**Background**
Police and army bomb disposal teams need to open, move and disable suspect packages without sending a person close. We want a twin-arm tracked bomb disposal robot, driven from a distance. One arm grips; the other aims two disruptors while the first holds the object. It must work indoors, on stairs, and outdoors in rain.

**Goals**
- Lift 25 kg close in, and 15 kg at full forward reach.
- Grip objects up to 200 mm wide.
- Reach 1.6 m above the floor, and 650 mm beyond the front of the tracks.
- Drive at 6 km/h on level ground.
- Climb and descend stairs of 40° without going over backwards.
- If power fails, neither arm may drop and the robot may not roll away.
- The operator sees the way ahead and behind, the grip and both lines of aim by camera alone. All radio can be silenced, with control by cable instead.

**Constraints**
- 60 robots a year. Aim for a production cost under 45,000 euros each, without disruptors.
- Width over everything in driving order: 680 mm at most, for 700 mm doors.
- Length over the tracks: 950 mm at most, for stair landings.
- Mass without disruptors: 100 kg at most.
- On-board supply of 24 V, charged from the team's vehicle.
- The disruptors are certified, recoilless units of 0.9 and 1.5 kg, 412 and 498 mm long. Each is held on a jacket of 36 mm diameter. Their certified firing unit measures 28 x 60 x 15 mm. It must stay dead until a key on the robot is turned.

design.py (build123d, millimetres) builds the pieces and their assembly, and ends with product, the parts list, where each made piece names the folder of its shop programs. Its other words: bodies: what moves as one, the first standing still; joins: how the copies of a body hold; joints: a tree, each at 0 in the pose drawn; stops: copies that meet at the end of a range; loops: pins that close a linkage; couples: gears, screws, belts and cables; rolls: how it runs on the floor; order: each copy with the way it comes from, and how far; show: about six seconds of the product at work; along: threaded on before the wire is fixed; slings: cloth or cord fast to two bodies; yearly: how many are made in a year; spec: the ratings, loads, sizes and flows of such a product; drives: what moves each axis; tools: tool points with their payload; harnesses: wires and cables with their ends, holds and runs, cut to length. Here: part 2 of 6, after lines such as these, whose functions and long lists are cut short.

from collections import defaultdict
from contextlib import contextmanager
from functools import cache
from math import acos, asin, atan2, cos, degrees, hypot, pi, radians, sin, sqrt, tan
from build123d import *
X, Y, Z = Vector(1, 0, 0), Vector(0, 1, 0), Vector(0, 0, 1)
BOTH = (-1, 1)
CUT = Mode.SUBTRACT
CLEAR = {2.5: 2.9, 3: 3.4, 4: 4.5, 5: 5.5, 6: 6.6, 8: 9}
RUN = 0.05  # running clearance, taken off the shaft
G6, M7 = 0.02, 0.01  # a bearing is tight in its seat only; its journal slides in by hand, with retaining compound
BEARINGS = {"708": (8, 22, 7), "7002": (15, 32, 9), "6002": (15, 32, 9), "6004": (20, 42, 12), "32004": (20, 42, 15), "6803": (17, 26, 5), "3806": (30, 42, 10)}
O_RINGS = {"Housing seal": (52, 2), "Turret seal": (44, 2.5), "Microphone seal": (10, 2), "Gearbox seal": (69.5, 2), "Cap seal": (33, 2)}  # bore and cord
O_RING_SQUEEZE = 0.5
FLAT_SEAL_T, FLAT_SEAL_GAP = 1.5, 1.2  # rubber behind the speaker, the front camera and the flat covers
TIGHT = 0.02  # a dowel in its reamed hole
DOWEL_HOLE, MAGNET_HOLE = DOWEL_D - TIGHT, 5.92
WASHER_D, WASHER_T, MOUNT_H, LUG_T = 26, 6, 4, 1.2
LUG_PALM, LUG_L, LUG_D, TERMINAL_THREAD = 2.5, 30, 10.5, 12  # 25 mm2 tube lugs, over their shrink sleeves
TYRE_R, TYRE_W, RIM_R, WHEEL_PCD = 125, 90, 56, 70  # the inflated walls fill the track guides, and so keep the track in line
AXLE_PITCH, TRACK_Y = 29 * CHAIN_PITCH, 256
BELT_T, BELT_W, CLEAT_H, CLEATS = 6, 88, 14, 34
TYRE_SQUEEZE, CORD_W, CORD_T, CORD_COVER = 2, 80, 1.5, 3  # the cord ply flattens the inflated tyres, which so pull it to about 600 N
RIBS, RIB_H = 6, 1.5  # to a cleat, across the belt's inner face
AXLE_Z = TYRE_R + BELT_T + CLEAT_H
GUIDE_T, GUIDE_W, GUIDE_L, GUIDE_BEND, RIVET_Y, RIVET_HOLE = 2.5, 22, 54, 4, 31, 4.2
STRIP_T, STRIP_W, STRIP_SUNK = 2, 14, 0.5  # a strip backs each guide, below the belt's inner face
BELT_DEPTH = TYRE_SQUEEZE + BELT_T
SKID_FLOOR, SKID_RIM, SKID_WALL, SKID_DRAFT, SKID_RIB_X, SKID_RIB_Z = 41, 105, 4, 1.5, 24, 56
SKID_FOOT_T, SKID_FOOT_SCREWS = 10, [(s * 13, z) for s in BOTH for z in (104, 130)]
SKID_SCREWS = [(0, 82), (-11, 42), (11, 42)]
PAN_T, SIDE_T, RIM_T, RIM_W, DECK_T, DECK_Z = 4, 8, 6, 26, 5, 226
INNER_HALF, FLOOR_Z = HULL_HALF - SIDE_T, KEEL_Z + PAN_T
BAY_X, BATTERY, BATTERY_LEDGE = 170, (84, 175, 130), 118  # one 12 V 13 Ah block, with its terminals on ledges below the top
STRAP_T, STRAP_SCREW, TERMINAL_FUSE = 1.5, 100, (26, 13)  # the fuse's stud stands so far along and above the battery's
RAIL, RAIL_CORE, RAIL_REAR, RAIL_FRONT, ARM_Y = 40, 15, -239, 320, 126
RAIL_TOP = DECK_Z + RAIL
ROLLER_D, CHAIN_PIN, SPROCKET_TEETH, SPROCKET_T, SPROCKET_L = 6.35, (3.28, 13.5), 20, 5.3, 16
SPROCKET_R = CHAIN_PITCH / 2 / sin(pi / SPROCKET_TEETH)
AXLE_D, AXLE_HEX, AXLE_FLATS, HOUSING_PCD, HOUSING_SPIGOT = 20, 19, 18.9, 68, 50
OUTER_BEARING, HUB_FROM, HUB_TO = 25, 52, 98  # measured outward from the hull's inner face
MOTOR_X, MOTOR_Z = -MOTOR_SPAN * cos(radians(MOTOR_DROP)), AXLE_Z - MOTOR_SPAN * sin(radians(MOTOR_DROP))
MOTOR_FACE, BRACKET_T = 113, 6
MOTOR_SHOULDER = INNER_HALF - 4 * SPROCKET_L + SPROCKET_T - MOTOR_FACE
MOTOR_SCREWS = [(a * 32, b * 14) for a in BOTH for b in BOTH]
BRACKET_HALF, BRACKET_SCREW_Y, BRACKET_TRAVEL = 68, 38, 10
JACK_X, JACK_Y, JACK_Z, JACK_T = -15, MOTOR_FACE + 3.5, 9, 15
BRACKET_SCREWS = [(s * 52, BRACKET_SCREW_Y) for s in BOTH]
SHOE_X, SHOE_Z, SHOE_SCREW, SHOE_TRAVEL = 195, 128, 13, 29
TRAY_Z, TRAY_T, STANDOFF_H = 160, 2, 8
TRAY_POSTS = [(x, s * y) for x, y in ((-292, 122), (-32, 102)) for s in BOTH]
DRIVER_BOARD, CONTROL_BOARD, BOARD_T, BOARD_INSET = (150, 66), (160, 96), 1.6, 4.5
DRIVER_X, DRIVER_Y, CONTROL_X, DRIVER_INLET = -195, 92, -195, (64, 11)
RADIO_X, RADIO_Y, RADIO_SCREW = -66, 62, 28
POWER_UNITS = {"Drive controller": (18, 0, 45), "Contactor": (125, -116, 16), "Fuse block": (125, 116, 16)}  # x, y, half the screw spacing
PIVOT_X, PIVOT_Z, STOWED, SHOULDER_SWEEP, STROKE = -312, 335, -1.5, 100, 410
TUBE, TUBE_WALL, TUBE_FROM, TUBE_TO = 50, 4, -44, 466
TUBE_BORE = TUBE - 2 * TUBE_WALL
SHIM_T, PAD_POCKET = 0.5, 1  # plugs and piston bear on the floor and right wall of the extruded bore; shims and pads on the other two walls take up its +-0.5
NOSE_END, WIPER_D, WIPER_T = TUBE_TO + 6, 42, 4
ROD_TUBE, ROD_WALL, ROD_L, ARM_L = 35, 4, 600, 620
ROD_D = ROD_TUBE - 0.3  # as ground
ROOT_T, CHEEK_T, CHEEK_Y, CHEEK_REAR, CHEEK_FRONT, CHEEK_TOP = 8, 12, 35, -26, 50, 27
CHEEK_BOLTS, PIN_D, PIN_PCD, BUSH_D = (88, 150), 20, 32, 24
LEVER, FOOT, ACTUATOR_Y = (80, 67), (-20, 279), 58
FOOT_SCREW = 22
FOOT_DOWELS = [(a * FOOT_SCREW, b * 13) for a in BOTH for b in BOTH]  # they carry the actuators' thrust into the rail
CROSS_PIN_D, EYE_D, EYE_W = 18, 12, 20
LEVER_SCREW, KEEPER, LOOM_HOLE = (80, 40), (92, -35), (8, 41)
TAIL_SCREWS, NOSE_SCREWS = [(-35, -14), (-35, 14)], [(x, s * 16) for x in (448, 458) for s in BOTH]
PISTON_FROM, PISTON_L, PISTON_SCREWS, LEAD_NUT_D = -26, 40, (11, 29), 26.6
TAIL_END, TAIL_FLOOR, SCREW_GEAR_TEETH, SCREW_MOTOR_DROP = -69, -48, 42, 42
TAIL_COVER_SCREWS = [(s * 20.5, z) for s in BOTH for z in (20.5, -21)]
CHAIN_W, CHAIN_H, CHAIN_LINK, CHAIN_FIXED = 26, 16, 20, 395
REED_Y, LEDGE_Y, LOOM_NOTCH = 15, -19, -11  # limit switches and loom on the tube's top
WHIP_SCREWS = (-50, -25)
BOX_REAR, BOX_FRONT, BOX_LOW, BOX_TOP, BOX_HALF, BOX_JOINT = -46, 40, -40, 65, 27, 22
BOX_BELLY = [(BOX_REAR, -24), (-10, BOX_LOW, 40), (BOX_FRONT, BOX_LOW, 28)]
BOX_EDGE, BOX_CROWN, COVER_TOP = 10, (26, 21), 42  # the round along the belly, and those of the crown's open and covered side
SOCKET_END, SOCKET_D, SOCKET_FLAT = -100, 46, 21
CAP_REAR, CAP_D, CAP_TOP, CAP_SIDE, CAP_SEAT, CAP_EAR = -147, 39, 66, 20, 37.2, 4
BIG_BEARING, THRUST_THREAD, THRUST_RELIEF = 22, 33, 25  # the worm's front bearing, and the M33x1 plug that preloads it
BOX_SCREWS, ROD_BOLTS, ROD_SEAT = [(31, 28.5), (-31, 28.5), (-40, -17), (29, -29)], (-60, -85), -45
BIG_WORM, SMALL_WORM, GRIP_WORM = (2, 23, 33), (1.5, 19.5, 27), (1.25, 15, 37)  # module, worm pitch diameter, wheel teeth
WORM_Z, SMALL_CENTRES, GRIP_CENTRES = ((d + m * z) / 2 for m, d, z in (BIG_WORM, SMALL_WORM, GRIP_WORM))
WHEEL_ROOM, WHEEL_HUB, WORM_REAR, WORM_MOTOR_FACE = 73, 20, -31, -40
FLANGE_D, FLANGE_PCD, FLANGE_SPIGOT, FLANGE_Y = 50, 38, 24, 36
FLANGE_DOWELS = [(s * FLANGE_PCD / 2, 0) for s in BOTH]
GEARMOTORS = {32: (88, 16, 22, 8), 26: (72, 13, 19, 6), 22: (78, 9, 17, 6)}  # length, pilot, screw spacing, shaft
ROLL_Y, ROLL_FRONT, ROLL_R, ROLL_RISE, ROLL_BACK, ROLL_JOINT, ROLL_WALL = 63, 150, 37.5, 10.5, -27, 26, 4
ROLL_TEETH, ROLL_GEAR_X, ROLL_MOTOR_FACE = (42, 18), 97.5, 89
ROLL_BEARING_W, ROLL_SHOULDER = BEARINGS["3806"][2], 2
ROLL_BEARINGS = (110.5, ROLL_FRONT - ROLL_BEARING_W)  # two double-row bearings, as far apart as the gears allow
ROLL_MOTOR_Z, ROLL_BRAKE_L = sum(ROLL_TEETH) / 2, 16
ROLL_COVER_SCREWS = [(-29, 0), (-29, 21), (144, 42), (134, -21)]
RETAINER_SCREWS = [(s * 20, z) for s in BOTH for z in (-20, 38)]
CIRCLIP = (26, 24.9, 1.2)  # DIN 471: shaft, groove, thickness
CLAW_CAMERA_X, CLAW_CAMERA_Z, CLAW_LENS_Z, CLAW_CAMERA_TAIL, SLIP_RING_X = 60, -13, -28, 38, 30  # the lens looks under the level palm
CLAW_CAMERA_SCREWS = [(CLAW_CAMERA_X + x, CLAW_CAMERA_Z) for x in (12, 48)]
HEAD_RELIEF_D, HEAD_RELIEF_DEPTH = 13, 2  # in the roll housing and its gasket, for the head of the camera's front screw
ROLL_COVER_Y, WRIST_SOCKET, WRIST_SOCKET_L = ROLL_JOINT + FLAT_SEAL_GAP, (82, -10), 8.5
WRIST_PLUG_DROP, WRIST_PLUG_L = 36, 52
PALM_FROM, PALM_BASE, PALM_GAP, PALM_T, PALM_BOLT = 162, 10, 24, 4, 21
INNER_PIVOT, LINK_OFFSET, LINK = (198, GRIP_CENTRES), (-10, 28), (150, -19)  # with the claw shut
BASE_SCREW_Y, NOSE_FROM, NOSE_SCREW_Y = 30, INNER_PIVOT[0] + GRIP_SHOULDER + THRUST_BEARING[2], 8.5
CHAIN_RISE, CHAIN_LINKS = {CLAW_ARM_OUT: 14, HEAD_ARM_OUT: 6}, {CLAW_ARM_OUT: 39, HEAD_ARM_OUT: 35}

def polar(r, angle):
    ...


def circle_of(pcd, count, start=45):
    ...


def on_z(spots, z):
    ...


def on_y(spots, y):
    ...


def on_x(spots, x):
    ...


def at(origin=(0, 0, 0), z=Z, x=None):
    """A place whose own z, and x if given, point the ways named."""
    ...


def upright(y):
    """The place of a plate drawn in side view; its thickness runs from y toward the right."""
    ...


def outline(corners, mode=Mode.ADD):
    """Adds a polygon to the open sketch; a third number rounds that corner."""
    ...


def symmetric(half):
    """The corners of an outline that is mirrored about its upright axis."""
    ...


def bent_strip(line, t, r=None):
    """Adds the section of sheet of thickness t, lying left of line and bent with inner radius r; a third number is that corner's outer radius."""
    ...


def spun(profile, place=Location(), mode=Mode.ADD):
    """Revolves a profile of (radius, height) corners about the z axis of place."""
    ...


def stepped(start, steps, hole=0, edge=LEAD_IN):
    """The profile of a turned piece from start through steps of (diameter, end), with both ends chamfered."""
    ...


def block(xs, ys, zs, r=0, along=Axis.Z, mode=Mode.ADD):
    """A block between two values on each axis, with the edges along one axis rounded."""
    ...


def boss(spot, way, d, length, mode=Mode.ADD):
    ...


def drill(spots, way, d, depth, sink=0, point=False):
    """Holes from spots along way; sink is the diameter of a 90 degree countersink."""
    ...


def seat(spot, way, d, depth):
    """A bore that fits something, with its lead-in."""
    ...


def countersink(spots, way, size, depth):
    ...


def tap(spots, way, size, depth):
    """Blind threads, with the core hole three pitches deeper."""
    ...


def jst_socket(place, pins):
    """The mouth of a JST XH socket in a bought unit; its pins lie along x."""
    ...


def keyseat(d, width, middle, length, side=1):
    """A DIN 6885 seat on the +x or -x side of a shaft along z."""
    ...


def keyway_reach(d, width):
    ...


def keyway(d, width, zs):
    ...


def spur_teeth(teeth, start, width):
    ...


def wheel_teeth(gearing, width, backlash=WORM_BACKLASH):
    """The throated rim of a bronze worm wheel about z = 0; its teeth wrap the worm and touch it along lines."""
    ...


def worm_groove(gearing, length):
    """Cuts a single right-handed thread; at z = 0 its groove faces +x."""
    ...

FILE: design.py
@cache
def make_chain_shoe():
    """Slides down in its slots onto the lower run, and takes up 1% of wear."""
    sole = AXLE_Z - SPROCKET_R + 4.2 - SHOE_Z
    with BuildPart() as shoe:
        with BuildSketch():
            outline(symmetric([(10, sole, 30), (26, sole + 5, 3), (26, SHOE_TRAVEL + 9, 3)]))
            with Locations((0, SHOE_TRAVEL / 2)), GridLocations(2 * SHOE_SCREW, 0, 2, 1):
                SlotCenterToCenter(SHOE_TRAVEL, 6.6, rotation=90, mode=CUT)
        extrude(amount=37)
    return shoe.part


@cache
def make_drive_motor():
    """A right-angle gearmotor with its face at z = 0; motor and brake lie toward -x."""
    with BuildPart() as motor:
        block((-48, 44), (-38, 38), (-76, 0), 14)
        spun(stepped(44, [(66, 56), (74, 170), (66, 200)], edge=2), at((0, 0, -38), -X))
        drill([(0, 0, 0)], -Z, 25 + RUN, 40)
        drill(on_z(MOTOR_SCREWS, 0), -Z, 6, 14)
    return motor.part


@cache
def make_drive_motor_shaft():
    end = MOTOR_SHOULDER + SPROCKET_L - 0.5
    with BuildPart() as shaft:
        spun(stepped(-39.9, [(25, MOTOR_SHOULDER), (AXLE_D, end)]))
        block((0, AXLE_D / 2 + 2.4), (-3, 3), (MOTOR_SHOULDER, end - 1))
        drill([(0, 0, end)], -Z, 8, 18)
    return shaft.part


@cache
def make_motor_bracket():
    rise = MOTOR_Z - FLOOR_Z
    with BuildPart() as bracket:  # the jack screw pushes it back along its slots, against the motor chain
        with BuildSketch(Plane.YZ):
            bent_strip([(0, rise + 28), (0, 0), (BRACKET_SCREW_Y + 11, 0)], BRACKET_T, 6)
        extrude(amount=BRACKET_HALF, both=True)
        with BuildSketch():
            with Locations(BRACKET_SCREWS):
                SlotCenterToCenter(BRACKET_TRAVEL, CLEAR[8])
        extrude(amount=BRACKET_T, mode=CUT)
        drill([(0, 0, rise)], Y, 28, BRACKET_T)
        drill([(x, 0, rise + z) for x, z in MOTOR_SCREWS], Y, CLEAR[6], BRACKET_T)
    return bracket.part


@cache
def make_bracket_clamp():
    """Two screws from under the hull draw it down on the motor bracket's foot; the motor chain dips past its waist."""
    y = BRACKET_SCREW_Y
    with BuildPart() as clamp:
        with BuildSketch():
            outline(symmetric([(38, y - 1, 3), (44, y - 8, 3), (61, y - 8, 3), (61, y + 8, 3)]))
        extrude(amount=8)
        drill(on_z(BRACKET_SCREWS, 0), Z, 8, 8)
    return clamp.part


@cache
def make_jack_lug():
    """Welded to the floor, it takes the motor chain's pull from the jack screw."""
    with BuildPart() as lug:
        with BuildSketch():
            outline(symmetric([(14, 0), (9, 2 * JACK_Z, 4)]))
        extrude(amount=JACK_T)
        drill([(0, JACK_Z, 0)], Z, 6, JACK_T)
    return lug.part


WHEEL_MID = TRACK_Y - INNER_HALF


@cache
def make_wheel_hub():
    with BuildPart() as hub:
        spun(stepped(HUB_FROM, [(34, WHEEL_MID - 14), (86, WHEEL_MID - 2), (34, HUB_TO)]))
        with BuildSketch(Plane.XY.offset(HUB_FROM)):
            RegularPolygon(AXLE_HEX / 2, 6, major_radius=False)
        extrude(amount=HUB_TO - HUB_FROM, mode=CUT)
        drill(on_z(circle_of(WHEEL_PCD, 4), WHEEL_MID - 2), -Z, 8, 12)
    return hub.part


def both_sides(half):
    return half + [(c[0], -c[1], *c[2:]) for c in reversed(half)]


@cache
def make_wheel_rim():
    with BuildPart() as rim:
        spun(both_sides([(17.1, 2), (50, 2, 4), (RIM_R - 3, 33), (RIM_R + 7, 36), (RIM_R + 7, 33), (RIM_R, 30)]))
        drill(on_z(circle_of(WHEEL_PCD, 4), 2), -Z, CLEAR[8], 4)
    return rim.part


@cache
def make_tyre():
    half = TYRE_W / 2
    with BuildPart() as tyre:
        spun(both_sides([(RIM_R, 30), (RIM_R + 7, 33), (RIM_R + 9, 37), (74, 38), (75, 39.5), (92, half), (108, half - 1), (TYRE_R - 6, 35),
                         (TYRE_R, 24), (TYRE_R, 12), (TYRE_R - 4, 11), (TYRE_R - 4, 8), (TYRE_R, 7)]))
        with PolarLocations(0, 26):
            with Locations(Rot(90, 0, 0) * Pos(0, 0, -2)):
                with BuildSketch(mode=Mode.PRIVATE) as sipe:
                    outline(both_sides([(TYRE_R - 3.5, 22), (114, 33), (104, half + 1), (TYRE_R + 2, half + 1)]))
                add(Solid.extrude(sipe.sketch_local.face(), 4 * Z), mode=CUT)
    return tyre.part


def track_station(k):
    """The place k cleat pitches round the belt's outer face, with z pointing out of it."""
    r, outer = TYRE_R + BELT_T / 2, TYRE_R + BELT_T
    straight, half = 2 * AXLE_PITCH, 2 * AXLE_PITCH + pi * r
    lap, run = divmod(k * 2 * half / CLEATS + 23, half)
    turn = degrees(max(run - straight, 0) / r)
    return Rot(0, 180 * lap, 0) * Pos(min(run, straight) - AXLE_PITCH, 0, 0) * Rot(0, turn, 0) * Pos(0, 0, outer)


GUIDE_STATIONS = [track_station(k + 0.5) for k in range(0, CLEATS, 2)]


def rivet_holes():
    with Locations(GUIDE_STATIONS), GridLocations(0, 2 * RIVET_Y, 1, 2):
        Cylinder(RIVET_HOLE / 2, 3 * BELT_T, mode=CUT)


@cache
def make_track_cord():
    """The endless ply; it is laid up between two sheets of raw rubber, and these are pressed and cured round it."""
    inside = TYRE_R - TYRE_SQUEEZE + CORD_COVER
    with BuildPart() as cord:
        with BuildSketch(Plane.XZ):
            SlotCenterToCenter(2 * AXLE_PITCH, 2 * (inside + CORD_T))
            SlotCenterToCenter(2 * AXLE_PITCH, 2 * inside, mode=CUT)
        extrude(amount=CORD_W / 2, both=True)
        rivet_holes()
    return cord.part


@cache
def track_moulding():
    with BuildPart() as cleat:
        with BuildSketch(Plane.XZ):
            outline(symmetric([(15.5, -2), (9, CLEAT_H)]))
        extrude(amount=BELT_W / 2, both=True)
        with BuildSketch(Plane.YZ):
            outline(symmetric([(BELT_W / 2, -2), (BELT_W / 2, 1), (BELT_W / 2 - 8, CLEAT_H)]))
        extrude(amount=20, both=True, mode=Mode.INTERSECT)
    with BuildPart() as groove:
        with BuildSketch(Plane.XZ):
            outline(symmetric([(2.6, -BELT_DEPTH - 1), (1.2, RIB_H - BELT_DEPTH)]))
        extrude(amount=BELT_W / 2, both=True)
    with BuildPart() as track:
        with BuildSketch(Plane.XZ):
            SlotCenterToCenter(2 * AXLE_PITCH, 2 * (TYRE_R + BELT_T))
            SlotCenterToCenter(2 * AXLE_PITCH, 2 * (TYRE_R - TYRE_SQUEEZE), mode=CUT)
        extrude(amount=BELT_W / 2, both=True)
        with Locations([track_station(k) for k in range(CLEATS)]):
            add(cleat.part)
        with Locations([track_station(k / RIBS) for k in range(CLEATS * RIBS) if abs(k % (2 * RIBS) - RIBS / 2) > 1]):
            add(groove.part, mode=CUT)
        with Locations(GUIDE_STATIONS), Locations((0, 0, -BELT_DEPTH)):
            Box(STRIP_W + 1, BELT_W, 2 * (STRIP_T + STRIP_SUNK), mode=CUT)
            with GridLocations(0, BELT_W, 1, 2):  # here the mould carries the ply by its selvedges
                Box(STRIP_W - 4, BELT_W - CORD_W + 6, 2 * CORD_COVER, mode=CUT)
    return track.part


@cache
def make_track():
    with BuildPart() as track:
        add(track_moulding())
        add(make_track_cord(), mode=CUT)
        rivet_holes()
    return track.part


@cache
def make_track_guide():
    """Hardened and tempered after bending: a leg bears 600 N from the tyre's wall."""
    inside = BELT_W / 2 + 1.5
    with BuildPart() as guide:
        with BuildSketch(Plane.YZ):
            bent_strip([(-inside, -GUIDE_L), (-inside, 0), (inside, 0), (inside, -GUIDE_L)], GUIDE_T, GUIDE_BEND)
        extrude(amount=GUIDE_W / 2, both=True)
        fillet(guide.edges().filter_by(Axis.Y).group_by(Axis.Z)[0], 9)
        with BuildSketch(Plane.XZ):
            with Locations((0, -30)):
                SlotOverall(34, 9, rotation=90)
        extrude(amount=BELT_W, both=True, mode=CUT)
        drill([(0, s * RIVET_Y, 0) for s in BOTH], Z, RIVET_HOLE, GUIDE_T)
    return guide.part


@cache
def make_guide_strip():
    """The rivets squeeze belt and cord between it and the guide."""
    with BuildPart() as strip:
        block((-STRIP_W / 2, STRIP_W / 2), (2 - BELT_W / 2, BELT_W / 2 - 2), (0, STRIP_T), 4)
        drill([(0, s * RIVET_Y, 0) for s in BOTH], Z, RIVET_HOLE, STRIP_T, 7)
    return strip.part


def skid_cup(inset, floor):
    with BuildPart(mode=Mode.PRIVATE) as cup:
        with BuildSketch(Plane.XY.offset(SKID_RIM)):
            outline(symmetric([(64, 25, 8), (17, 101, 10)]))
            if inset:
                offset(amount=-inset)
        extrude(amount=SKID_RIM - floor, dir=-Z, taper=SKID_DRAFT)
        fillet(cup.edges().group_by(Axis.Z)[0], 1.5)
    return cup.part


@cache
def skid_hollow():
    """The room in the cup, parted by the ribs that carry its sole."""
    rib = symmetric([(2.1, SKID_FLOOR), (0.9, SKID_RIM)])
    with BuildPart() as hollow:
        add(skid_cup(SKID_WALL, SKID_FLOOR))
        with BuildSketch(Plane.XZ):
            with GridLocations(2 * SKID_RIB_X, 0, 2, 1):
                outline(rib)
        extrude(amount=-SKID_RIB_Z, mode=CUT)
        with BuildSketch(Plane.YZ):
            with Locations((SKID_RIB_Z, 0)):
                outline(rib)
        extrude(amount=SKID_RIM, both=True, mode=CUT)
    return hollow.part


@cache
def make_track_skid():
    """A moulded cup that backs the track between two wheels; z runs outward from the hull's side."""
    with BuildPart() as skid:
        add(skid_cup(0, SKID_FLOOR - SKID_WALL))
        add(skid_hollow(), mode=CUT)
        drill(on_z(SKID_SCREWS, SKID_FLOOR), -Z, 8.2, SKID_WALL)
    return skid.part


@cache
def make_skid_bracket():
    """Reaches out over the track's guides, and backs the whole height of the skid."""
    face = SKID_FLOOR - SKID_WALL
    with BuildPart() as bracket:
        with BuildSketch(Plane.YZ):
            outline([(74, 0), (140, 0), (140, SKID_FOOT_T, 2), (92, SKID_FOOT_T, 5.5), (92, face), (32, face), (32, face - 11, 2), (74, face - 11, 5.5)])
        extrude(amount=21, both=True)
        drill(on_z(SKID_FOOT_SCREWS, 0), Z, CLEAR[6], SKID_FOOT_T)
        tap(on_z(SKID_SCREWS[:1], face), -Z, 6, 12)
        drill(on_z(SKID_SCREWS[1:], face), -Z, 6, 11)
    return bracket.part


# ---------------------------------------------------------------- electrics in the hull

def board_holes(size):
    return [(a * (size[0] / 2 - BOARD_INSET), b * (size[1] / 2 - BOARD_INSET)) for a in BOTH for b in BOTH]


BOARDS = [("Driver board", DRIVER_BOARD, DRIVER_X, -DRIVER_Y), ("Driver board", DRIVER_BOARD, DRIVER_X, DRIVER_Y),
          ("Control board", CONTROL_BOARD, CONTROL_X, 0)]


def bare_board(size, pegs=()):
    with BuildPart() as board:
        with BuildSketch():
            Rectangle(*size)
        extrude(amount=BOARD_T)
        drill(on_z(board_holes(size), 0), Z, 3.2, BOARD_T)
        for peg in on_z(pegs, 0):
            drill([peg], Z, 3, BOARD_T)
    return board.part


@cache
def make_driver_board():
    return bare_board(DRIVER_BOARD, [(DRIVER_INLET[0] + s * 6.2, DRIVER_INLET[1] - 3.2) for s in BOTH])  # Mega-Fit header


@cache
def make_control_board():
    return bare_board(CONTROL_BOARD)


@cache
def make_board_tray():
    with BuildPart() as tray:
        with BuildSketch():  # narrower beside the motor chains
            outline(both_sides([(-300, 130, 6), (-116, 130, 6), (-104, 120, 6), (-22, 120, 6)]))
        extrude(amount=TRAY_T)
        drill(on_z(TRAY_POSTS, 0), Z, CLEAR[5], TRAY_T)
        drill([(x + u, y + v, 0) for _, size, x, y in BOARDS for u, v in board_holes(size)], Z, 4.2, TRAY_T)
        drill([(RADIO_X, a * RADIO_Y + b * RADIO_SCREW, 0) for a in BOTH for b in BOTH], Z, CLEAR[3], TRAY_T)
    return tray.part


@cache
def make_tray_post():
    with BuildPart() as post:
        spun(stepped(0, [(12, TRAY_Z - FLOOR_Z)]))
        tap([(0, 0, 0)], Z, 5, 12)
        tap([(0, 0, TRAY_Z - FLOOR_Z)], -Z, 5, 12)
    return post.part


def unit_threads(name):
    return [(0, s * POWER_UNITS[name][2], 0) for s in BOTH]


CONTROLLER_POSTS = {"right+": (-26, -44), "right-": (-26, -26), "left+": (-26, 26), "left-": (-26, 44), "plus": (26, -30), "minus": (26, 30), "return": (26, 15)}
POWER_POSTS = {"Contactor": {"live": (-10, -14), "switched": (-10, 14)}, "Fuse block": {"bus out": (-14, 0), "bus in": (14, 0)}}


def terminal(spot, face, height, d):
    """A brass post on a power unit, tapped for the screw that clamps a lug."""
    boss((*spot, face), Z, 2 * d + 1, height)
    drill([(*spot, face + height)], -Z, d, TERMINAL_THREAD)


@cache
def make_drive_controller():
    with BuildPart() as controller:
        block((-40, 40), (-58, 58), (0, 28), 4)
        with Locations((0, 0, 32)), GridLocations(0, 8, 1, 11):
            Box(24, 2.5, 8)
        for spot in CONTROLLER_POSTS.values():
            terminal(spot, 28, 6, 5)
        drill(unit_threads("Drive controller"), Z, 5, 10)
        jst_socket(at((-26, 0, 28), Z, Y), 3)
    return controller.part


@cache
def make_power_unit(name, height):
    """The contactor or the fuse block, with two M5 terminals."""
    with BuildPart() as unit:
        block((-26, 26), (-22, 22), (0, height), 5)
        for spot in POWER_POSTS[name].values():
            terminal(spot, height, 6, 5)
        drill(unit_threads(name), Z, 5, 10)
        if name == "Contactor":
            block((-26, -21.3), (-4.1, 4.1), (15.5, 20.5), mode=CUT)  # JST PH 3
            block((-26, -14.8), (-6.6, 6.6), (height - 14, height - 6), mode=CUT)  # Mega-Fit 2x1
        else:
            block((-26, -16.8), (-5, 5), (height - 13, height - 7), mode=CUT)  # Mini-Fit 2x1
    return unit.part


@cache
def make_radio():
    with BuildPart() as radio:
        block((-22, 22), (-34, 34), (0, 18), 3)
        drill([(0, s * RADIO_SCREW, 0) for s in BOTH], Z, 3, 8)
        jst_socket(at((-12, 0, 18), Z, Y), 5)
        boss((22, 0, 9), X, 6.3, 8)  # SMA
    return radio.part


BATTERY_POST = (22, 68)


@cache
def make_battery():
    length, width, height = BATTERY
    with BuildPart() as battery:
        block((-length / 2, length / 2), (-width / 2, width / 2), (0, height), 5)
        chamfer(battery.edges().group_by(Axis.Z)[0], 2)
        for s in BOTH:
            block((-length, length), (s * (BATTERY_POST[1] - 14), s * width), (BATTERY_LEDGE, height), mode=CUT)
            terminal((BATTERY_POST[0], s * BATTERY_POST[1]), BATTERY_LEDGE, 4, 6)
        with BuildSketch(Plane.YZ):  # carrying handle
            bent_strip([(-45, height), (-45, height + 24), (45, height + 24), (45, height)], 4, 8)
        extrude(amount=8, both=True)
    return battery.part


@cache
def make_terminal_fuse():
    """Its bar lies on a battery's terminal; the cube fuse and the lead go on its own, insulated stud."""
    along, above = TERMINAL_FUSE
    with BuildPart() as fuse:
        block((-8, along), (-8, 8), (0, LUG_T), 3)
        block((along - 10, along + 10), (-10, 10), (0, above), 2)
        boss((along, 0, above), Z, 6, TERMINAL_THREAD)
        drill([(0, 0, 0)], Z, 6.4, LUG_T)
    return fuse.part


@cache
def make_cable_lug(d):
    """The lead leaves along +x."""
    with BuildPart() as lug:
        block((-7, 14), (-6.5, 6.5), (0, LUG_PALM), 5)
        spun(stepped(11, [(LUG_D, LUG_L)], edge=1.5), at((0, 0, LUG_D / 2 - 0.5), X))
        drill([(0, 0, 0)], Z, d + 0.4, LUG_PALM)
    return lug.part


@cache
def make_bypass_diode():
    """Its tabs lie on the contactor's terminals."""
    studs = POWER_POSTS["Contactor"].values()
    with BuildPart() as diode:
        block((4, 24), (-20, 20), (-6, 6), 2)
        for x, y in studs:
            block((x - 6, 8), (y - 5.5, y + 5.5), (0, LUG_T), 3)
        drill(on_z(studs, 0), Z, 5.4, LUG_T)
    return diode.part


@cache
def make_terminal_cap():
    with BuildPart() as cap:
        spun([(5.1, 0), (7.5, 0), (7.5, 9, 2), (0, 9), (0, 7), (5.1, 7)])
    return cap.part


@cache
def make_socket(thread, mouth):
    """A sealed bulkhead socket; its flange bears on z = 0."""
    with BuildPart() as socket:
        spun(stepped(-13, [(thread, 0), (thread + 6, 3), (mouth, 13)]))
    return socket.part


@cache
def make_breather():
    with BuildPart() as breather:
        spun(stepped(-10, [(16, 0), (20, 7)], edge=1))
    return breather.part


@cache
def make_panel_nut(thread):
    with BuildPart() as nut:
        with BuildSketch():
            RegularPolygon(thread / 2 + 2, 6, major_radius=False)
            Circle(thread / 2, mode=CUT)
        extrude(amount=4)
    return nut.part


def plug_exit(mouth):
    """Where the cable leaves an angled plug, along +x."""
    return mouth + 10, 0, 18 + mouth / 2


@cache
def make_plug(mouth):
    reach, _, height = plug_exit(mouth)
    with BuildPart() as plug:
        spun(stepped(3, [(mouth + 8, 15), (mouth + 3, height + mouth / 2 + 1)], edge=1))
        spun(stepped(0, [(mouth - 1, reach - 6), (mouth - 4, reach)]), at((0, 0, height), X))
        drill([(0, 0, 3)], Z, mouth, 10.5)
    return plug.part


@cache
def make_dust_cap():
    with BuildPart() as cap:
        spun(stepped(3, [(17, 16)], edge=1))
        drill([(0, 0, 3)], Z, 12, 10.5)
    return cap.part


@cache
def make_power_switch():
    with BuildPart() as switch:
        spun(stepped(-20, [(16, 0), (22, 3), (15, 7)]))
    return switch.part


@cache
def make_key_switch():
    with BuildPart() as switch:  # with its key taken out
        spun(stepped(-20, [(16, 0), (22, 3), (17, 9)]))
        block((-0.8, 0.8), (-4, 4), (0, 9), mode=CUT)
    return switch.part


@cache
def make_stop_button():
    with BuildPart() as button:
        spun([(0, -20), (8, -20), (8, 0), (11, 0), (11, 6), (7, 6), (7, 11), (14.5, 11), (14.5, 19, 4), (0, 20)])
    return button.part


# ---------------------------------------------------------------- shoulders and telescopes

RAIL_BOLTS = [(x, DECK_Z + RAIL / 2 - PIVOT_Z) for x in CHEEK_BOLTS]

@cache
def make_cheek():
    """A broad upright with a windowed gusset that runs down to the rail."""
    sole, instep, toe = DECK_Z - PIVOT_Z, RAIL_TOP - PIVOT_Z, CHEEK_BOLTS[1] + 16
    with BuildPart() as cheek:
        with BuildSketch():
            outline([(CHEEK_REAR, CHEEK_TOP, 20), (CHEEK_REAR, sole), (toe, sole), (toe, instep, 8), (112, instep, 20),
                     (CHEEK_FRONT, -24, 10), (CHEEK_FRONT, CHEEK_TOP - 12, 4), (CHEEK_FRONT - 12, CHEEK_TOP, 4)])
            outline([(22, sole + 14, 6), (22, -30, 6), (70, instep + 3, 6), (70, sole + 14, 6)], CUT)
        extrude(amount=CHEEK_T)
        seat((0, 0, CHEEK_T), -Z, PIN_D, CHEEK_T)
        drill(on_z(circle_of(PIN_PCD, 3, 90), 0), Z, 4, CHEEK_T)
        drill(on_z(RAIL_BOLTS, 0), Z, CLEAR[8], CHEEK_T)
        tap([(CHEEK_REAR, z, CHEEK_T / 2) for z in WHIP_SCREWS], X, 5, 11)
    return cheek.part


@cache
def make_cheek_spacer():
    """It seats on the rail's face, and its tongue keys it in the slot, clear of the core; z runs out from the rail's middle."""
    along = (CHEEK_BOLTS[0] - 14, CHEEK_BOLTS[1] + 14)
    with BuildPart() as spacer:
        block(along, (-18, 18), (RAIL / 2, CHEEK_Y), 3)
        block(along, (-4, 4), (RAIL_CORE / 2 + 0.4, RAIL / 2))
        for x in CHEEK_BOLTS:
            block((x - 5.5, x + 5.5), (-4, 4), (0, RAIL / 2), mode=CUT)
        drill([(x, 0, CHEEK_Y) for x in CHEEK_BOLTS], -Z, CLEAR[8], CHEEK_Y)
    return spacer.part


@cache
def make_shoulder_pin():
    with BuildPart() as pin:
        spun(stepped(0.5 + TUBE / 2 - CHEEK_Y - CHEEK_T, [(PIN_D - RUN, 0), (42, 4)]))
        drill(on_z(circle_of(PIN_PCD, 3, 0), 0), Z, CLEAR[4], 4)
    return pin.part


@cache
def make_shoulder_bush():
    with BuildPart() as bush:
        spun(stepped(0.2 - ROOT_T, [(BUSH_D + 0.04, 0), (31, 1.9)], PIN_D, 0.4))
    return bush.part


@cache
def make_right_root_plate():
    with BuildPart() as plate:
        with BuildSketch():
            outline([(-48, -27, 5), (35, -27, 20), (75, -48, 10), (106, -48, 10), (106, 20, 40), (96, 94, 18), (-6, 52, 20), (-48, 27, 8)])
        extrude(amount=ROOT_T)
        seat((0, 0, ROOT_T), -Z, BUSH_D, ROOT_T)
        seat((*LEVER, ROOT_T), -Z, CROSS_PIN_D, ROOT_T)
        drill(on_z([LEVER_SCREW, KEEPER], 0), Z, CLEAR[8], ROOT_T)
        drill([(*LOOM_HOLE, 0)], Z, 14, ROOT_T)
        countersink(on_z(TAIL_SCREWS, ROOT_T), -Z, 6, ROOT_T)
    return plate.part


@cache
def make_left_root_plate():
    with BuildPart() as plate:
        mirror(make_right_root_plate(), Plane.XY.offset(ROOT_T / 2))
    return plate.part


@cache
def make_arm_tube():
    with BuildPart() as tube:
        with BuildSketch(Plane.YZ.offset(TUBE_FROM)):
            Rectangle(TUBE, TUBE)
            Rectangle(TUBE_BORE, TUBE_BORE, mode=CUT)
        extrude(amount=TUBE_TO - TUBE_FROM)
        drill(on_y(TAIL_SCREWS, TUBE / 2), -Y, CLEAR[6], TUBE)
        drill(on_y(NOSE_SCREWS, TUBE / 2), -Y, CLEAR[4], TUBE)
        drill([(CHAIN_FIXED + x, y, TUBE / 2) for x, y in CHAIN_SCREWS], -Z, 3, TUBE_WALL)
    return tube.part


@cache
def make_lever_block():
    x, z = LEVER
    with BuildPart() as lever:
        with BuildSketch(Plane.XZ):
            outline([(x - 15, TUBE / 2), (x + 15, TUBE / 2), (x + 15, z + 16, 10), (x - 15, z + 16, 10)])
        extrude(amount=TUBE / 2, both=True)
        seat((x, TUBE / 2, z), -Y, CROSS_PIN_D, TUBE)
        for s in BOTH:
            tap(on_y([LEVER_SCREW], s * TUBE / 2), -s * Y, 8, 14)
        drill([(x, 0, z + 16)], -Z, 6, 16)
        block((x - 15, x + 15), (-TUBE / 2, LOOM_NOTCH), (0, TUBE / 2 + 9), mode=CUT)  # the loom's way
    return lever.part


@cache
def make_keeper():
    """Lies under the tube, between the root plates."""
    with BuildPart() as keeper:
        Box(20, TUBE, 20)
        for s in BOTH:
            tap([(0, s * TUBE / 2, 0)], -s * Y, 8, 14)
    return keeper.part


@cache
def make_foot_block():
    sole = RAIL_TOP - FOOT[1]
    with BuildPart() as foot:
        with BuildSketch(Plane.XZ):
            outline(symmetric([(30, sole), (30, sole + 9), (14, sole + 9), (14, 14, 8)]))
        extrude(amount=RAIL / 2, both=True)
        seat((0, RAIL / 2, 0), -Y, CROSS_PIN_D, RAIL)
        drill([(s * FOOT_SCREW, 0, sole) for s in BOTH], Z, CLEAR[6], 9)
        drill(on_z(FOOT_DOWELS, sole), Z, 8 - TIGHT, 9)
        drill([(0, 0, 14)], -Z, 6, 14)
    return foot.part


PIN_END = ACTUATOR_Y + EYE_W / 2 + 0.2


@cache
def make_actuator_pin():
    shoulder = ACTUATOR_Y - EYE_W / 2 - 0.2
    with BuildPart() as pin:
        spun(stepped(-PIN_END, [(EYE_D - RUN, -shoulder), (CROSS_PIN_D - RUN, shoulder), (EYE_D - RUN, PIN_END)]))
        for s in BOTH:
            tap([(0, 0, s * PIN_END)], -s * Z, 6, 12)
    return pin.part


def lever_pin(rise):
    x, z = polar(hypot(*LEVER), degrees(atan2(LEVER[1], LEVER[0])) + rise)
    return PIVOT_X + x, PIVOT_Z + z


def actuator_length(rise):
    x, z = lever_pin(rise)
    return hypot(x - FOOT[0], z - FOOT[1])


ACTUATOR_SHUT = actuator_length(STOWED)
ACTUATOR_STROKE = actuator_length(STOWED + SHOULDER_SWEEP) - ACTUATOR_SHUT
ACTUATOR_FLOOR, ACTUATOR_CASE = 30, 122


ACTUATOR_LEAD, ACTUATOR_TUBE = 26, 38
CASE_OVAL, CASE_RISE = (34, 23), 9  # half axes of the case's section, and how far its middle lies above the tube's
BANDS, BAND_W, BAND_T = (50, 98), 5, 0.7


@cache
def make_actuator_case():
    """Along z from its rear eye, with the motor on the +x side."""
    with BuildPart() as case:
        with BuildSketch(Plane.XY.offset(15)), Locations((CASE_RISE, 0)):
            Ellipse(*CASE_OVAL)
        extrude(amount=ACTUATOR_CASE - 15)
        fillet(case.faces().filter_by(Plane.XY).edges(), 10)
        spun(stepped(ACTUATOR_CASE - 14, [(ACTUATOR_TUBE + 5, ACTUATOR_CASE + 4)], edge=1.5))
        boss((0, -EYE_W / 2, 0), Y, 23, EYE_W)
        block((-11.5, 11.5), (-EYE_W / 2, EYE_W / 2), (0, 20))
        spun(stepped(13.5, [(11, 16)], 7), Pos(ACTUATOR_LEAD, 0))  # the lead's grommet
        drill([(0, -EYE_W / 2, 0)], Y, EYE_D, EYE_W)
        drill([(0, 0, ACTUATOR_FLOOR - 4)], Z, ACTUATOR_TUBE, ACTUATOR_CASE)
    return case.part


@cache
def make_actuator_band():
    """Two of these hold the case's cover on."""
    with BuildPart() as band:
        with BuildSketch():
            Ellipse(*(half + BAND_T for half in CASE_OVAL))
            Ellipse(*CASE_OVAL, mode=CUT)
        extrude(amount=BAND_W)
    return band.part


@cache
def make_actuator_tube():
    with BuildPart() as tube:
        spun(stepped(ACTUATOR_FLOOR - 4, [(ACTUATOR_TUBE, 208), (ACTUATOR_TUBE + 1.5, 220)], edge=1))
        boss((0, 0, ACTUATOR_FLOOR), Z, 24.1, ACTUATOR_STROKE + 12, CUT)
        drill([(0, 0, 220)], -Z, 20.1, 60)
    return tube.part


@cache
def make_actuator_rod():
    """Along -z from its eye."""
    end = ACTUATOR_FLOOR - ACTUATOR_SHUT
    with BuildPart() as rod:
        spun(stepped(end, [(24, end + 12), (20, -16), (18, -6)]))
        boss((0, -EYE_W / 2, 0), Y, 23, EYE_W)
        drill([(0, -EYE_W / 2, 0)], Y, EYE_D, EYE_W)
    return rod.part


PLUG, PISTON = ((play - TUBE_BORE / 2, TUBE_BORE / 2 - play - SHIM_T) for play in (0.12, 0.15))
ACROSS_TUBE = (-TUBE / 2, TUBE / 2)


@cache
def make_tail_block():
    _, pilot, spacing, _ = GEARMOTORS[32]
    with BuildPart() as tail:
        with BuildSketch(Plane.YZ.offset(TAIL_END)):
            tail_outline()
        extrude(amount=TUBE_FROM - TAIL_END)
        block((TUBE_FROM, PISTON_FROM), PLUG, PLUG, 3, Axis.X)
        with BuildSketch(Plane.YZ.offset(TAIL_END)):  # gear room
            with Locations((0, 0), (0, -SCREW_MOTOR_DROP)):
                Circle(SCREW_GEAR_TEETH / 2 + 1.8)
        extrude(amount=TAIL_FLOOR - TAIL_END, mode=CUT)
        seat((TAIL_FLOOR, 0, 0), X, 22 - M7, 6)
        seat((PISTON_FROM, 0, 0), -X, 22 - M7, 7)
        drill([(TAIL_FLOOR, 0, 0)], X, 18, PISTON_FROM - TAIL_FLOOR)
        drill([(TAIL_FLOOR, 0, -SCREW_MOTOR_DROP)], X, pilot, 4)
        drill([(TAIL_FLOOR, 0, -SCREW_MOTOR_DROP + s * spacing / 2) for s in BOTH], X, CLEAR[3], 4)
        tap(on_x(TAIL_COVER_SCREWS, TAIL_END), X, 4, 9)
        for s, face in zip(BOTH, PLUG):
            tap(on_y(TAIL_SCREWS, face), -s * Y, 6, abs(face) - 11.45)
    return tail.part


def tail_outline():
    outline(symmetric([(TUBE / 2, -SCREW_MOTOR_DROP - TUBE / 2, 24), (TUBE / 2, TUBE / 2, 3)]))


@cache
def make_tail_cover():
    with BuildPart() as cover:
        with BuildSketch():
            tail_outline()
        extrude(amount=3)
        drill(on_z(TAIL_COVER_SCREWS, 0), Z, CLEAR[4], 3)
    return cover.part


SCREW_GEAR_FROM, SCREW_GEAR_L = TAIL_FLOOR - 1, 15


@cache
def make_screw_gear():
    with BuildPart() as gear:
        spun(stepped(0, [(12, 8)], edge=0))
        spur_teeth(SCREW_GEAR_TEETH, 7, SCREW_GEAR_L - 7)
        drill([(0, 0, SCREW_GEAR_L)], -Z, 8.02, SCREW_GEAR_L)
        keyway(8, 2, (0, SCREW_GEAR_L))
    return gear.part


@cache
def make_lead_screw():
    """Tr12x3, along z, with its keyed and threaded drive end."""
    gear_end = SCREW_GEAR_FROM - SCREW_GEAR_L
    with BuildPart() as screw:
        spun(stepped(gear_end - 4.5, [(8 - G6, PISTON_FROM), (12, PISTON_FROM + STROKE + PISTON_L + 6)], edge=0.3))
        keyseat(8, 2, gear_end + SCREW_GEAR_L / 2, 12)
    return screw.part


@cache
def make_lead_nut():
    with BuildPart() as nut:
        spun(stepped(3, [(LEAD_NUT_D, PISTON_L - 2)], 12.1), at(z=X))
        drill([(x, 20, 0) for x in PISTON_SCREWS], -Y, 5, 40)
    return nut.part


@cache
def make_piston():
    """Slides in the tube and keeps the rod from turning; the nut's screw heads key it to the rod."""
    with BuildPart() as piston:
        block((0, PISTON_L), PISTON, PISTON, 3, Axis.X)
        seat((PISTON_L, 0, 0), -X, ROD_D + 0.05, PISTON_L)
        drill([(x, TUBE / 2, 0) for x in PISTON_SCREWS], -Y, 9.6, TUBE)
        drill([(PISTON_L / 2, REED_Y, PISTON[1])], -Z, MAGNET_HOLE, 3.2, point=True)
        block((4, PISTON_L - 4), (PISTON[1] - PAD_POCKET, TUBE), (-10, 10), 4.2, Axis.Y, CUT)
        block((4, PISTON_L - 4), (-10, 10), (PISTON[1] - PAD_POCKET, TUBE), 4.2, mode=CUT)
    return piston.part


@cache
def make_slide_pad():
    """Cut from the sheet whose thickness fits the bore; its holes clear the heads of the nut's screws."""
    with BuildPart() as pad:
        block((4.1, PISTON_L - 4.1), (-9.9, 9.9), (0, PAD_POCKET + SHIM_T), 4.2)
        drill([(x, 0, 0) for x in PISTON_SCREWS], Z, 9, PAD_POCKET + SHIM_T)
    return pad.part


@cache
def make_shim(length):
    with BuildPart() as shim:
        block((0, length), (-10, 10), (0, SHIM_T))
    return shim.part


@cache
def make_arm_rod():
    """Along x from the piston's rear face."""
    wrist = ARM_L - PISTON_FROM
    with BuildPart() as rod:
        spun(stepped(wrist + ROD_SEAT - ROD_L, [(ROD_D, wrist + ROD_SEAT)], ROD_TUBE - 2 * ROD_WALL, 0), at(z=X, x=Z))
        drill([(x, ROD_D, 0) for x in PISTON_SCREWS], -Y, CLEAR[5], 2 * ROD_D)
        drill([(wrist + x, ROD_D, 0) for x in ROD_BOLTS], -Y, 6.2, 2 * ROD_D)
    return rod.part


@cache
def make_nose_bush():
    """The ground, hard-anodised rod runs in it in grease, behind a wiper."""
    start = PISTON_FROM + PISTON_L + STROKE
    with BuildPart() as nose:
        block((start, TUBE_TO), PLUG, PLUG, 3, Axis.X)
        block((TUBE_TO, NOSE_END), ACROSS_TUBE, ACROSS_TUBE, 2, Axis.X)
        seat((NOSE_END, 0, 0), -X, WIPER_D, WIPER_T)
        seat((NOSE_END - WIPER_T, 0, 0), -X, ROD_D + 0.15, NOSE_END - WIPER_T - start)  # room for the rod's coat and its running play
        for s, face in zip(BOTH, PLUG):
            tap(on_y(NOSE_SCREWS, face), -s * Y, 4, 7)
    return nose.part


@cache
def make_reed_switch():
    with BuildPart() as switch:
        block((-11, 11), (-4, 4), (0, 5), 1, Axis.X)
    return switch.part


CHAIN_LOW, CHAIN_END = TUBE / 2 + CHAIN_H / 2, (SOCKET_END - 9, CAP_TOP + CHAIN_H / 2)
CHAIN_SCREWS = [(17, s * 8) for s in BOTH]


@cache
def chain_path(out):
    """From the foot on the tube, round the bend, to the foot on the gearbox; both runs rise toward the bend."""
    start, end, back = Vector(CHAIN_FIXED, CHAIN_LOW), Vector(ARM_L + out + CHAIN_END[0], CHAIN_END[1]), Vector(polar(1, 180 - CHAIN_RISE[out]))
    lead = (start - end).dot(back)
    across = end + back * lead - start
    bend = start + back * (CHAIN_LINKS[out] * CHAIN_LINK - lead - pi * across.length / 2) / 2
    with BuildLine() as path:
        Line(start, bend)
        TangentArc(bend, bend + across, tangent=back)
        Line(bend + across, end)
    return path.wire()


@cache
def make_cable_chain(out):
    pins = [chain_path(out) @ (k / CHAIN_LINKS[out]) for k in range(CHAIN_LINKS[out] + 1)]
    spans = [Pos((a + b) / 2) * Rot(0, 0, degrees(atan2(b.Y - a.Y, b.X - a.X))) for a, b in zip(pins, pins[1:])]
    with BuildSketch() as cheeks:
        with Locations(spans):
            Rectangle(CHAIN_LINK - 4, CHAIN_H - 0.4)
        with Locations(pins):
            Circle(CHAIN_H / 2 - 2)
        with Locations(pins[0], pins[-1]):
            Circle(2.5, mode=CUT)
    with BuildSketch() as bars:
        with Locations(spans), GridLocations(0, CHAIN_H - 2.6, 1, 2):
            Rectangle(10, 1.8)
    with BuildPart() as chain:
        add([Solid.extrude(Plane.XZ.offset(y) * face, -Y * width) for sketch, y, width in
             ((cheeks, -CHAIN_W / 2, 3), (cheeks, CHAIN_W / 2 - 3, 3), (bars, 1 - CHAIN_W / 2, CHAIN_W - 2)) for face in sketch.faces()])
    return chain.part


@cache
def make_chain_foot():
    """The chain's end bracket, whose clamp grips the loom."""
    with BuildPart() as foot:
        block((-3, 8), (3 - CHAIN_W / 2, CHAIN_W / 2 - 3), (0, CHAIN_H))
        block((7, 23), (-CHAIN_W / 2, CHAIN_W / 2), (0, 2.5))
        boss((0, 2.3 - CHAIN_W / 2, CHAIN_H / 2), Y, 4.9, CHAIN_W - 4.6)  # the end link snaps over these pins
        drill([(-3, 0, CHAIN_H / 2)], X, 5.5, 11)
        drill(on_z(CHAIN_SCREWS, 0), Z, CLEAR[3], 2.5)
    return foot.part


# ---------------------------------------------------------------- wrist and head tilt gearbox

THRUST_FACE = BIG_BEARING + BEARINGS["7002"][2]
THRUST_L, THRUST_DEPTH = BOX_FRONT - THRUST_FACE, BOX_FRONT - THRUST_FACE + 1.5
COVER_GROOVE, COVER_GROOVE_D = (17, 19.8), WHEEL_ROOM - 2 * (O_RINGS["Gearbox seal"][1] - O_RING_SQUEEZE)


def gearbox_side(spare=0):
    """The housing seen from the side; its belly and front may run on past the rear and the top."""
    (x, z), (u, v, _) = BOX_BELLY[:2]
    with BuildSketch(mode=Mode.PRIVATE) as side:
        outline([(x - spare, z + spare * (z - v) / (u - x)), *BOX_BELLY[1:], (BOX_FRONT, BOX_TOP + 5 + spare), (x - spare, BOX_TOP + 5 + spare)])
    return side.sketch


@cache
def gearbox_body(rounded):
    """A drum round the wheel, a barrel over the worm and a socket for the rod; it is milled square first, and rounded last."""
    _, pilot, spacing, _ = GEARMOTORS[32]
    with BuildPart() as housing:
        extrude(upright(BOX_JOINT) * gearbox_side(), BOX_JOINT + BOX_HALF, dir=-Y)
        if rounded:
            fillet([edge for edge in housing.edges().group_by(Axis.Y)[0] if edge.center().X > BOX_REAR + 1 and edge.center().Z < BOX_TOP], BOX_EDGE)
        with BuildSketch(Plane.YZ):
            crown = [(y, BOX_TOP, r) if rounded else (y, BOX_TOP) for y, r in zip((-BOX_HALF, BOX_JOINT), BOX_CROWN)]
            outline([*crown, (BOX_JOINT, 2 * BOX_LOW), (-BOX_HALF, 2 * BOX_LOW)])
        extrude(amount=-SOCKET_END, both=True, mode=Mode.INTERSECT)
        with BuildSketch(Plane.YZ.offset(SOCKET_END)):
            Circle(SOCKET_D / 2)
            Rectangle(2 * SOCKET_FLAT, 2 * SOCKET_D, mode=Mode.INTERSECT)
        extrude(amount=BOX_REAR - SOCKET_END)
        # wheel room and output bearing
        seat((0, BOX_JOINT, 0), -Y, WHEEL_ROOM, BOX_JOINT + WHEEL_HUB / 2)
        seat((0, -WHEEL_HUB / 2, 0), -Y, 42 - M7, 12)
        drill([(0, -BOX_HALF, 0)], Y, 34, 6)
        # worm and motor bores
        drill([(BOX_FRONT, 0, WORM_Z)], -X, 32 - M7, BOX_FRONT - WORM_REAR)
        if rounded:
            drill([(BOX_FRONT, 0, WORM_Z)], -X, THRUST_THREAD, THRUST_DEPTH)
        drill([(WORM_REAR, 0, WORM_Z)], -X, 28.5, 4)
        drill([(BOX_REAR, 0, WORM_Z)], X, CAP_SEAT, WORM_MOTOR_FACE - BOX_REAR)
        drill([(WORM_MOTOR_FACE, 0, WORM_Z)], X, pilot, 6)
        drill([(WORM_MOTOR_FACE, s * spacing / 2, WORM_Z) for s in BOTH], X, CLEAR[3], 6)
        seat((SOCKET_END, 0, 0), X, ROD_D + 0.05, ROD_SEAT - SOCKET_END)
        drill([(x, SOCKET_FLAT, 0) for x in ROD_BOLTS], -Y, 6.2, 2 * SOCKET_FLAT)
        tap(on_y(BOX_SCREWS, BOX_JOINT), -Y, 4, 8.5)
        tap(on_x(CAP_SCREWS, BOX_REAR), X, 3, 7)
    return housing.part


@cache
def make_gearbox_housing():
    with BuildPart() as housing:
        add(gearbox_body(True))
    return housing.part


@cache
def gearbox_cover_blank():
    with BuildPart() as cover:
        with BuildSketch(Plane.XZ.offset(-BOX_HALF)):
            outline([*BOX_BELLY, (BOX_FRONT, COVER_TOP, 20), (BOX_REAR, COVER_TOP, 26)])
        extrude(amount=BOX_HALF - BOX_JOINT)
        boss((0, BOX_JOINT, 0), -Y, WHEEL_ROOM - RUN, BOX_JOINT - WHEEL_HUB / 2)
        block((-20, 20), (0, 14), (WORM_Z - 11, WORM_Z), mode=CUT)  # clears the worm
        seat((0, WHEEL_HUB / 2, 0), Y, 42 - M7, 12)
        drill([(0, BOX_HALF, 0)], -Y, 34, 6)
        drill(on_y(BOX_SCREWS, BOX_HALF), -Y, CLEAR[4], 5)
    return cover.part


@cache
def make_gearbox_cover():
    with BuildPart() as cover:
        add(gearbox_cover_blank())
        spun(stepped(COVER_GROOVE[0], [(WHEEL_ROOM + 1, COVER_GROOVE[1])], COVER_GROOVE_D, 0), at(z=Y), CUT)
    return cover.part


@cache
def make_thrust_plug():
    """A pin spanner screws it onto the bearing's outer ring; sealant locks it."""
    with BuildPart() as plug:
        spun(stepped(0, [(THRUST_THREAD, THRUST_L)], edge=0.8))
        drill([(0, 0, 0)], Z, THRUST_RELIEF, 1)  # clears the inner ring
        drill([(s * 10, 0, THRUST_L) for s in BOTH], -Z, 4.2, 4, point=True)
    return plug.part


BIG_THREAD, SMALL_THREAD, GRIP_WORM_END = 30, 20, NOSE_FROM + 8 - INNER_PIVOT[0]


@cache
def make_big_worm():
    module, d, _ = BIG_WORM
    with BuildPart() as worm:
        spun(stepped(WORM_REAR, [(15 - G6, WORM_REAR + 9), (17.8, -BIG_THREAD / 2), (d + 2 * module, BIG_THREAD / 2), (17.8, BIG_BEARING), (15 - G6, THRUST_FACE - 0.5)]))
        worm_groove(BIG_WORM, BIG_THREAD)
        drill([(0, 0, THRUST_FACE - 0.5)], -Z, 10.5, 43, point=True)
        drill([(0, 0, WORM_REAR)], Z, 8.02, 24)
        keyway(8, 2, (WORM_REAR, WORM_REAR + 24))
    return worm.part


@cache
def make_big_worm_wheel():
    with BuildPart() as wheel:
        wheel_teeth(BIG_WORM, WHEEL_HUB - 2)
        Cylinder(12.5, WHEEL_HUB)
        Hole(AXLE_D / 2 + 0.01)
        Box(2 * keyway_reach(AXLE_D, 6), 6, WHEEL_HUB, mode=CUT)
    return wheel.part


@cache
def make_output_shaft():
    with BuildPart() as shaft:
        spun(stepped(0.5 - BOX_JOINT, [(AXLE_D - G6, BOX_JOINT), (26, BOX_HALF + 1), (FLANGE_D, FLANGE_Y), (FLANGE_SPIGOT - RUN, FLANGE_Y + 3)]))
        for s in BOTH:
            keyseat(AXLE_D, 6, 0, WHEEL_HUB, s)
        drill([(v, u, FLANGE_Y) for u, v in FLANGE_DOWELS], -Z, 6 - TIGHT, 8)
        tap([(0, 0, 0.5 - BOX_JOINT)], Z, 8, 16)
        drill(on_z(circle_of(FLANGE_PCD, 4), FLANGE_Y), -Z, 5, 8)
    return shaft.part


CAP_SCREWS, CAP_GROMMET = [(s * 17.5, 27.5) for s in BOTH], (CAP_REAR + 12, 3 - CAP_SIDE, WORM_Z)
CAP_TIE_X, CAP_SEAL_GAP = -88, O_RINGS["Cap seal"][1] - O_RING_SQUEEZE


@cache
def make_motor_cap():
    """A round can over the motor, with pads for the chain's foot and the cable ties; its spigot presses on an O-ring."""
    with BuildPart() as cap:
        spun([(0, CAP_REAR), (CAP_D / 2, CAP_REAR, 5), (CAP_D / 2, BOX_REAR), (0, BOX_REAR)], at((0, 0, WORM_Z), X, -Z))
        boss((BOX_REAR, 0, WORM_Z), X, CAP_SEAT - 0.4, WORM_MOTOR_FACE - CAP_SEAL_GAP - BOX_REAR)
        with BuildSketch(Plane.YZ.offset(BOX_REAR)):
            for screw in CAP_SCREWS:
                bar((0, WORM_Z), screw, 9)
        extrude(amount=-CAP_EAR)
        block((CHAIN_END[0] + 6, CHAIN_END[0] + 24), (-CHAIN_W / 2, CHAIN_W / 2), (WORM_Z, CAP_TOP), 3)
        block((CHAIN_END[0] - 4, -62), (-6, 6), (WORM_Z, CAP_TOP), 3)
        block((CAP_TIE_X - 7, CAP_TIE_X + 7), (-CAP_SIDE, 0), (WORM_Z - 8, WORM_Z + 8), 3, Axis.Y)
        boss((CAP_GROMMET[0], 0, WORM_Z), -Y, 15, CAP_SIDE)
        drill([(WORM_MOTOR_FACE, 0, WORM_Z)], -X, 32.6, WORM_MOTOR_FACE - CAP_REAR - 2.5)
        drill(on_x(CAP_SCREWS, BOX_REAR), -X, CLEAR[3], CAP_EAR)
        drill([(CHAIN_END[0] + x, y, CAP_TOP) for x, y in CHAIN_SCREWS], -Z, 2.3, 6)
        drill([CAP_GROMMET], -Y, 10.2, 3)
        drill([CAP_GROMMET], Y, 12.6, CAP_SIDE - 3)
    return cap.part


# ---------------------------------------------------------------- claw

def roll_outline():
    with Locations((0, ROLL_RISE)):
        Circle(ROLL_R)
        Rectangle(ROLL_FRONT, 2 * ROLL_R, align=(Align.MIN, Align.CENTER))


ROLL_LOW, ROLL_TOP = ROLL_RISE - ROLL_R, ROLL_RISE + ROLL_R
ROLL_ROOM_END, ROLL_FLOOR, ROLL_ROOF = ROLL_BEARINGS[0] - ROLL_SHOULDER, ROLL_LOW + ROLL_WALL, ROLL_TOP - ROLL_WALL
ROLL_ROOM = [(-23, ROLL_FLOOR, 18), (ROLL_ROOM_END, ROLL_FLOOR, 6.5), (ROLL_ROOM_END, ROLL_ROOF, 6.5), (-23, ROLL_ROOF, 18)]
MOTOR_PLATE_SCREWS = [(ROLL_MOTOR_FACE + 3, s * 17) for s in BOTH]
HOLDER_FOOT = ROLL_BACK + ROLL_WALL + 6
HOLDER_SCREWS = [(SLIP_RING_X + 9, s * 13) for s in BOTH]


@cache
def make_roll_housing():
    with BuildPart() as housing:
        with BuildSketch(Plane.XZ.offset(-ROLL_JOINT)):
            roll_outline()
        extrude(amount=ROLL_JOINT - ROLL_BACK)
        with BuildSketch(Plane.XZ.offset(-ROLL_JOINT)):  # drive room
            outline(ROLL_ROOM)
        extrude(amount=ROLL_JOINT - ROLL_BACK - ROLL_WALL, mode=CUT)
        drill(on_y(CLAW_CAMERA_SCREWS[1:], ROLL_JOINT), -Y, HEAD_RELIEF_D, HEAD_RELIEF_DEPTH)
        seat((ROLL_FRONT, 0, 0), -X, 42 - M7, ROLL_FRONT - ROLL_BEARINGS[0])
        drill([(ROLL_BEARINGS[0], 0, 0)], -X, 37, 6)
        seat((ROLL_FRONT, 0, ROLL_MOTOR_Z), -X, GEARMOTORS[26][1], ROLL_FRONT - ROLL_ROOM_END)  # the pinion's outer bush
        seat((0, ROLL_BACK, 0), Y, FLANGE_SPIGOT, ROLL_WALL)
        drill(on_y(circle_of(FLANGE_PCD, 4), ROLL_BACK), Y, CLEAR[5], ROLL_WALL)
        drill(on_y(FLANGE_DOWELS, ROLL_BACK), Y, 6.1, ROLL_WALL)
        drill(on_y(HOLDER_SCREWS, ROLL_BACK), Y, 3, ROLL_WALL)
        drill(on_z(MOTOR_PLATE_SCREWS, ROLL_TOP), -Z, CLEAR[3], ROLL_WALL)
        drill([(*WRIST_SOCKET, ROLL_LOW)], Z, 16.5, ROLL_WALL)
        tap(on_y(ROLL_COVER_SCREWS, ROLL_JOINT), -Y, 4, 8)
        tap(on_x(RETAINER_SCREWS, ROLL_FRONT), -X, 3, 9)
    return housing.part


@cache
def make_roll_cover():
    with BuildPart() as cover:
        with BuildSketch():
            roll_outline()
        extrude(amount=3)
        drill(on_z(ROLL_COVER_SCREWS + CLAW_CAMERA_SCREWS, 0), Z, CLEAR[4], 3)
    return cover.part


@cache
def make_roll_gasket():
    with BuildPart() as gasket:
        with BuildSketch():
            roll_outline()
            outline(ROLL_ROOM, CUT)
        extrude(amount=FLAT_SEAL_T)
        drill(on_z(ROLL_COVER_SCREWS, 0), Z, CLEAR[4], FLAT_SEAL_T)
        drill(on_z(CLAW_CAMERA_SCREWS[1:], 0), Z, HEAD_RELIEF_D, FLAT_SEAL_T)
    return gasket.part


@cache
def make_wrist_socket():
    """An M12 socket with a short M16 shank and potted leads; its flange bears on z = 0."""
    with BuildPart() as socket:
        spun(stepped(-WRIST_SOCKET_L, [(16, 0), (22, 3), (12, 13)]))
    return socket.part


@cache
def make_wrist_plug():
    """The elbow under the roll housing, from the socket's flange; its lead leaves along x."""
    with BuildPart() as plug:
        spun([(0, 4), (10.5, 4), (10.5, 17), (9, 18), (9, 22), (11, 24), (11, WRIST_PLUG_DROP + 11, 8), (0, WRIST_PLUG_DROP + 11)])
        spun(stepped(0, [(18, WRIST_PLUG_L - 22), (13, WRIST_PLUG_L)]), at((0, 0, WRIST_PLUG_DROP), X))
        drill([(0, 0, 4)], Z, 12, 10)
    return plug.part


@cache
def make_plug_gland():
    with BuildPart() as gland:
        with BuildSketch():
            RegularPolygon(8.5, 6, major_radius=False)
        extrude(amount=8)
        spun(stepped(0, [(16.5, 19)], edge=1.2))
        Hole(6.5)
    return gland.part


@cache
def make_grommet(hole, t, bore):
    with BuildPart() as grommet:
        spun(stepped(-1.5, [(hole + 1.8, 0), (hole, t), (hole + 4, t + 1.5)], bore))
    return grommet.part


@cache
def make_roll_retainer():
    with BuildPart() as retainer:
        block((ROLL_BACK, ROLL_COVER_Y + 3), (ROLL_LOW, ROLL_TOP), (0, 3), 2)
        drill([(0, 0, 0)], Z, 37, 3)
        countersink(on_z(RETAINER_SCREWS, 3), -Z, 3, 3)
    return retainer.part


@cache
def make_roll_spacer():
    with BuildPart() as spacer:
        spun(stepped(0, [(41.8, ROLL_BEARINGS[1] - ROLL_BEARINGS[0] - ROLL_BEARING_W)], 37, 0.3))
    return spacer.part


SPINDLE_SEAT, SPINDLE_FROM = 27.4, ROLL_GEAR_X - 1.5
SPINDLE_KEY, CIRCLIP_GROOVE = SPINDLE_FROM + 8, (SPINDLE_FROM - CIRCLIP[2] - 0.1, SPINDLE_FROM)


@cache
def make_spindle():
    with BuildPart() as spindle:
        tail = zip(CIRCLIP, CIRCLIP_GROOVE)
        spun(stepped(CIRCLIP_GROOVE[0] - 2.2, [*tail, (SPINDLE_SEAT - 0.08, ROLL_BEARINGS[0] + 1), (30 - G6, ROLL_FRONT), (33.5, ROLL_FRONT + 4), (52, PALM_FROM)], 22.2))
        keyseat(SPINDLE_SEAT, 3, SPINDLE_KEY, 14)
        drill([(0, s * PALM_BOLT, PALM_FROM) for s in BOTH], -Z, 5, 8)
    return spindle.part


@cache
def make_circlip():
    _, groove, t = CIRCLIP
    with BuildPart() as clip:
        with BuildSketch():
            Circle(groove / 2 + 3.1)
            with Locations((groove / 2 + 2, 0)):
                RectangleRounded(4.8, 11, 1.5)
                Rectangle(8, 2, mode=CUT)
                with GridLocations(0, 6.4, 1, 2):
                    Circle(1, mode=CUT)
            Circle(groove / 2, mode=CUT)
        extrude(amount=t)
    return clip.part


@cache
def make_spindle_gear():
    """Keyed to the spindle, between the circlip and the rear bearing's inner ring."""
    with BuildPart() as gear:
        spun(stepped(SPINDLE_FROM, [(33, ROLL_BEARINGS[0])], edge=0))
        spur_teeth(ROLL_TEETH[0], ROLL_GEAR_X, 7)
        drill([(0, 0, SPINDLE_FROM)], Z, SPINDLE_SEAT, 30)
        keyway(SPINDLE_SEAT, 3, (SPINDLE_FROM, ROLL_BEARINGS[0]))
    return gear.part
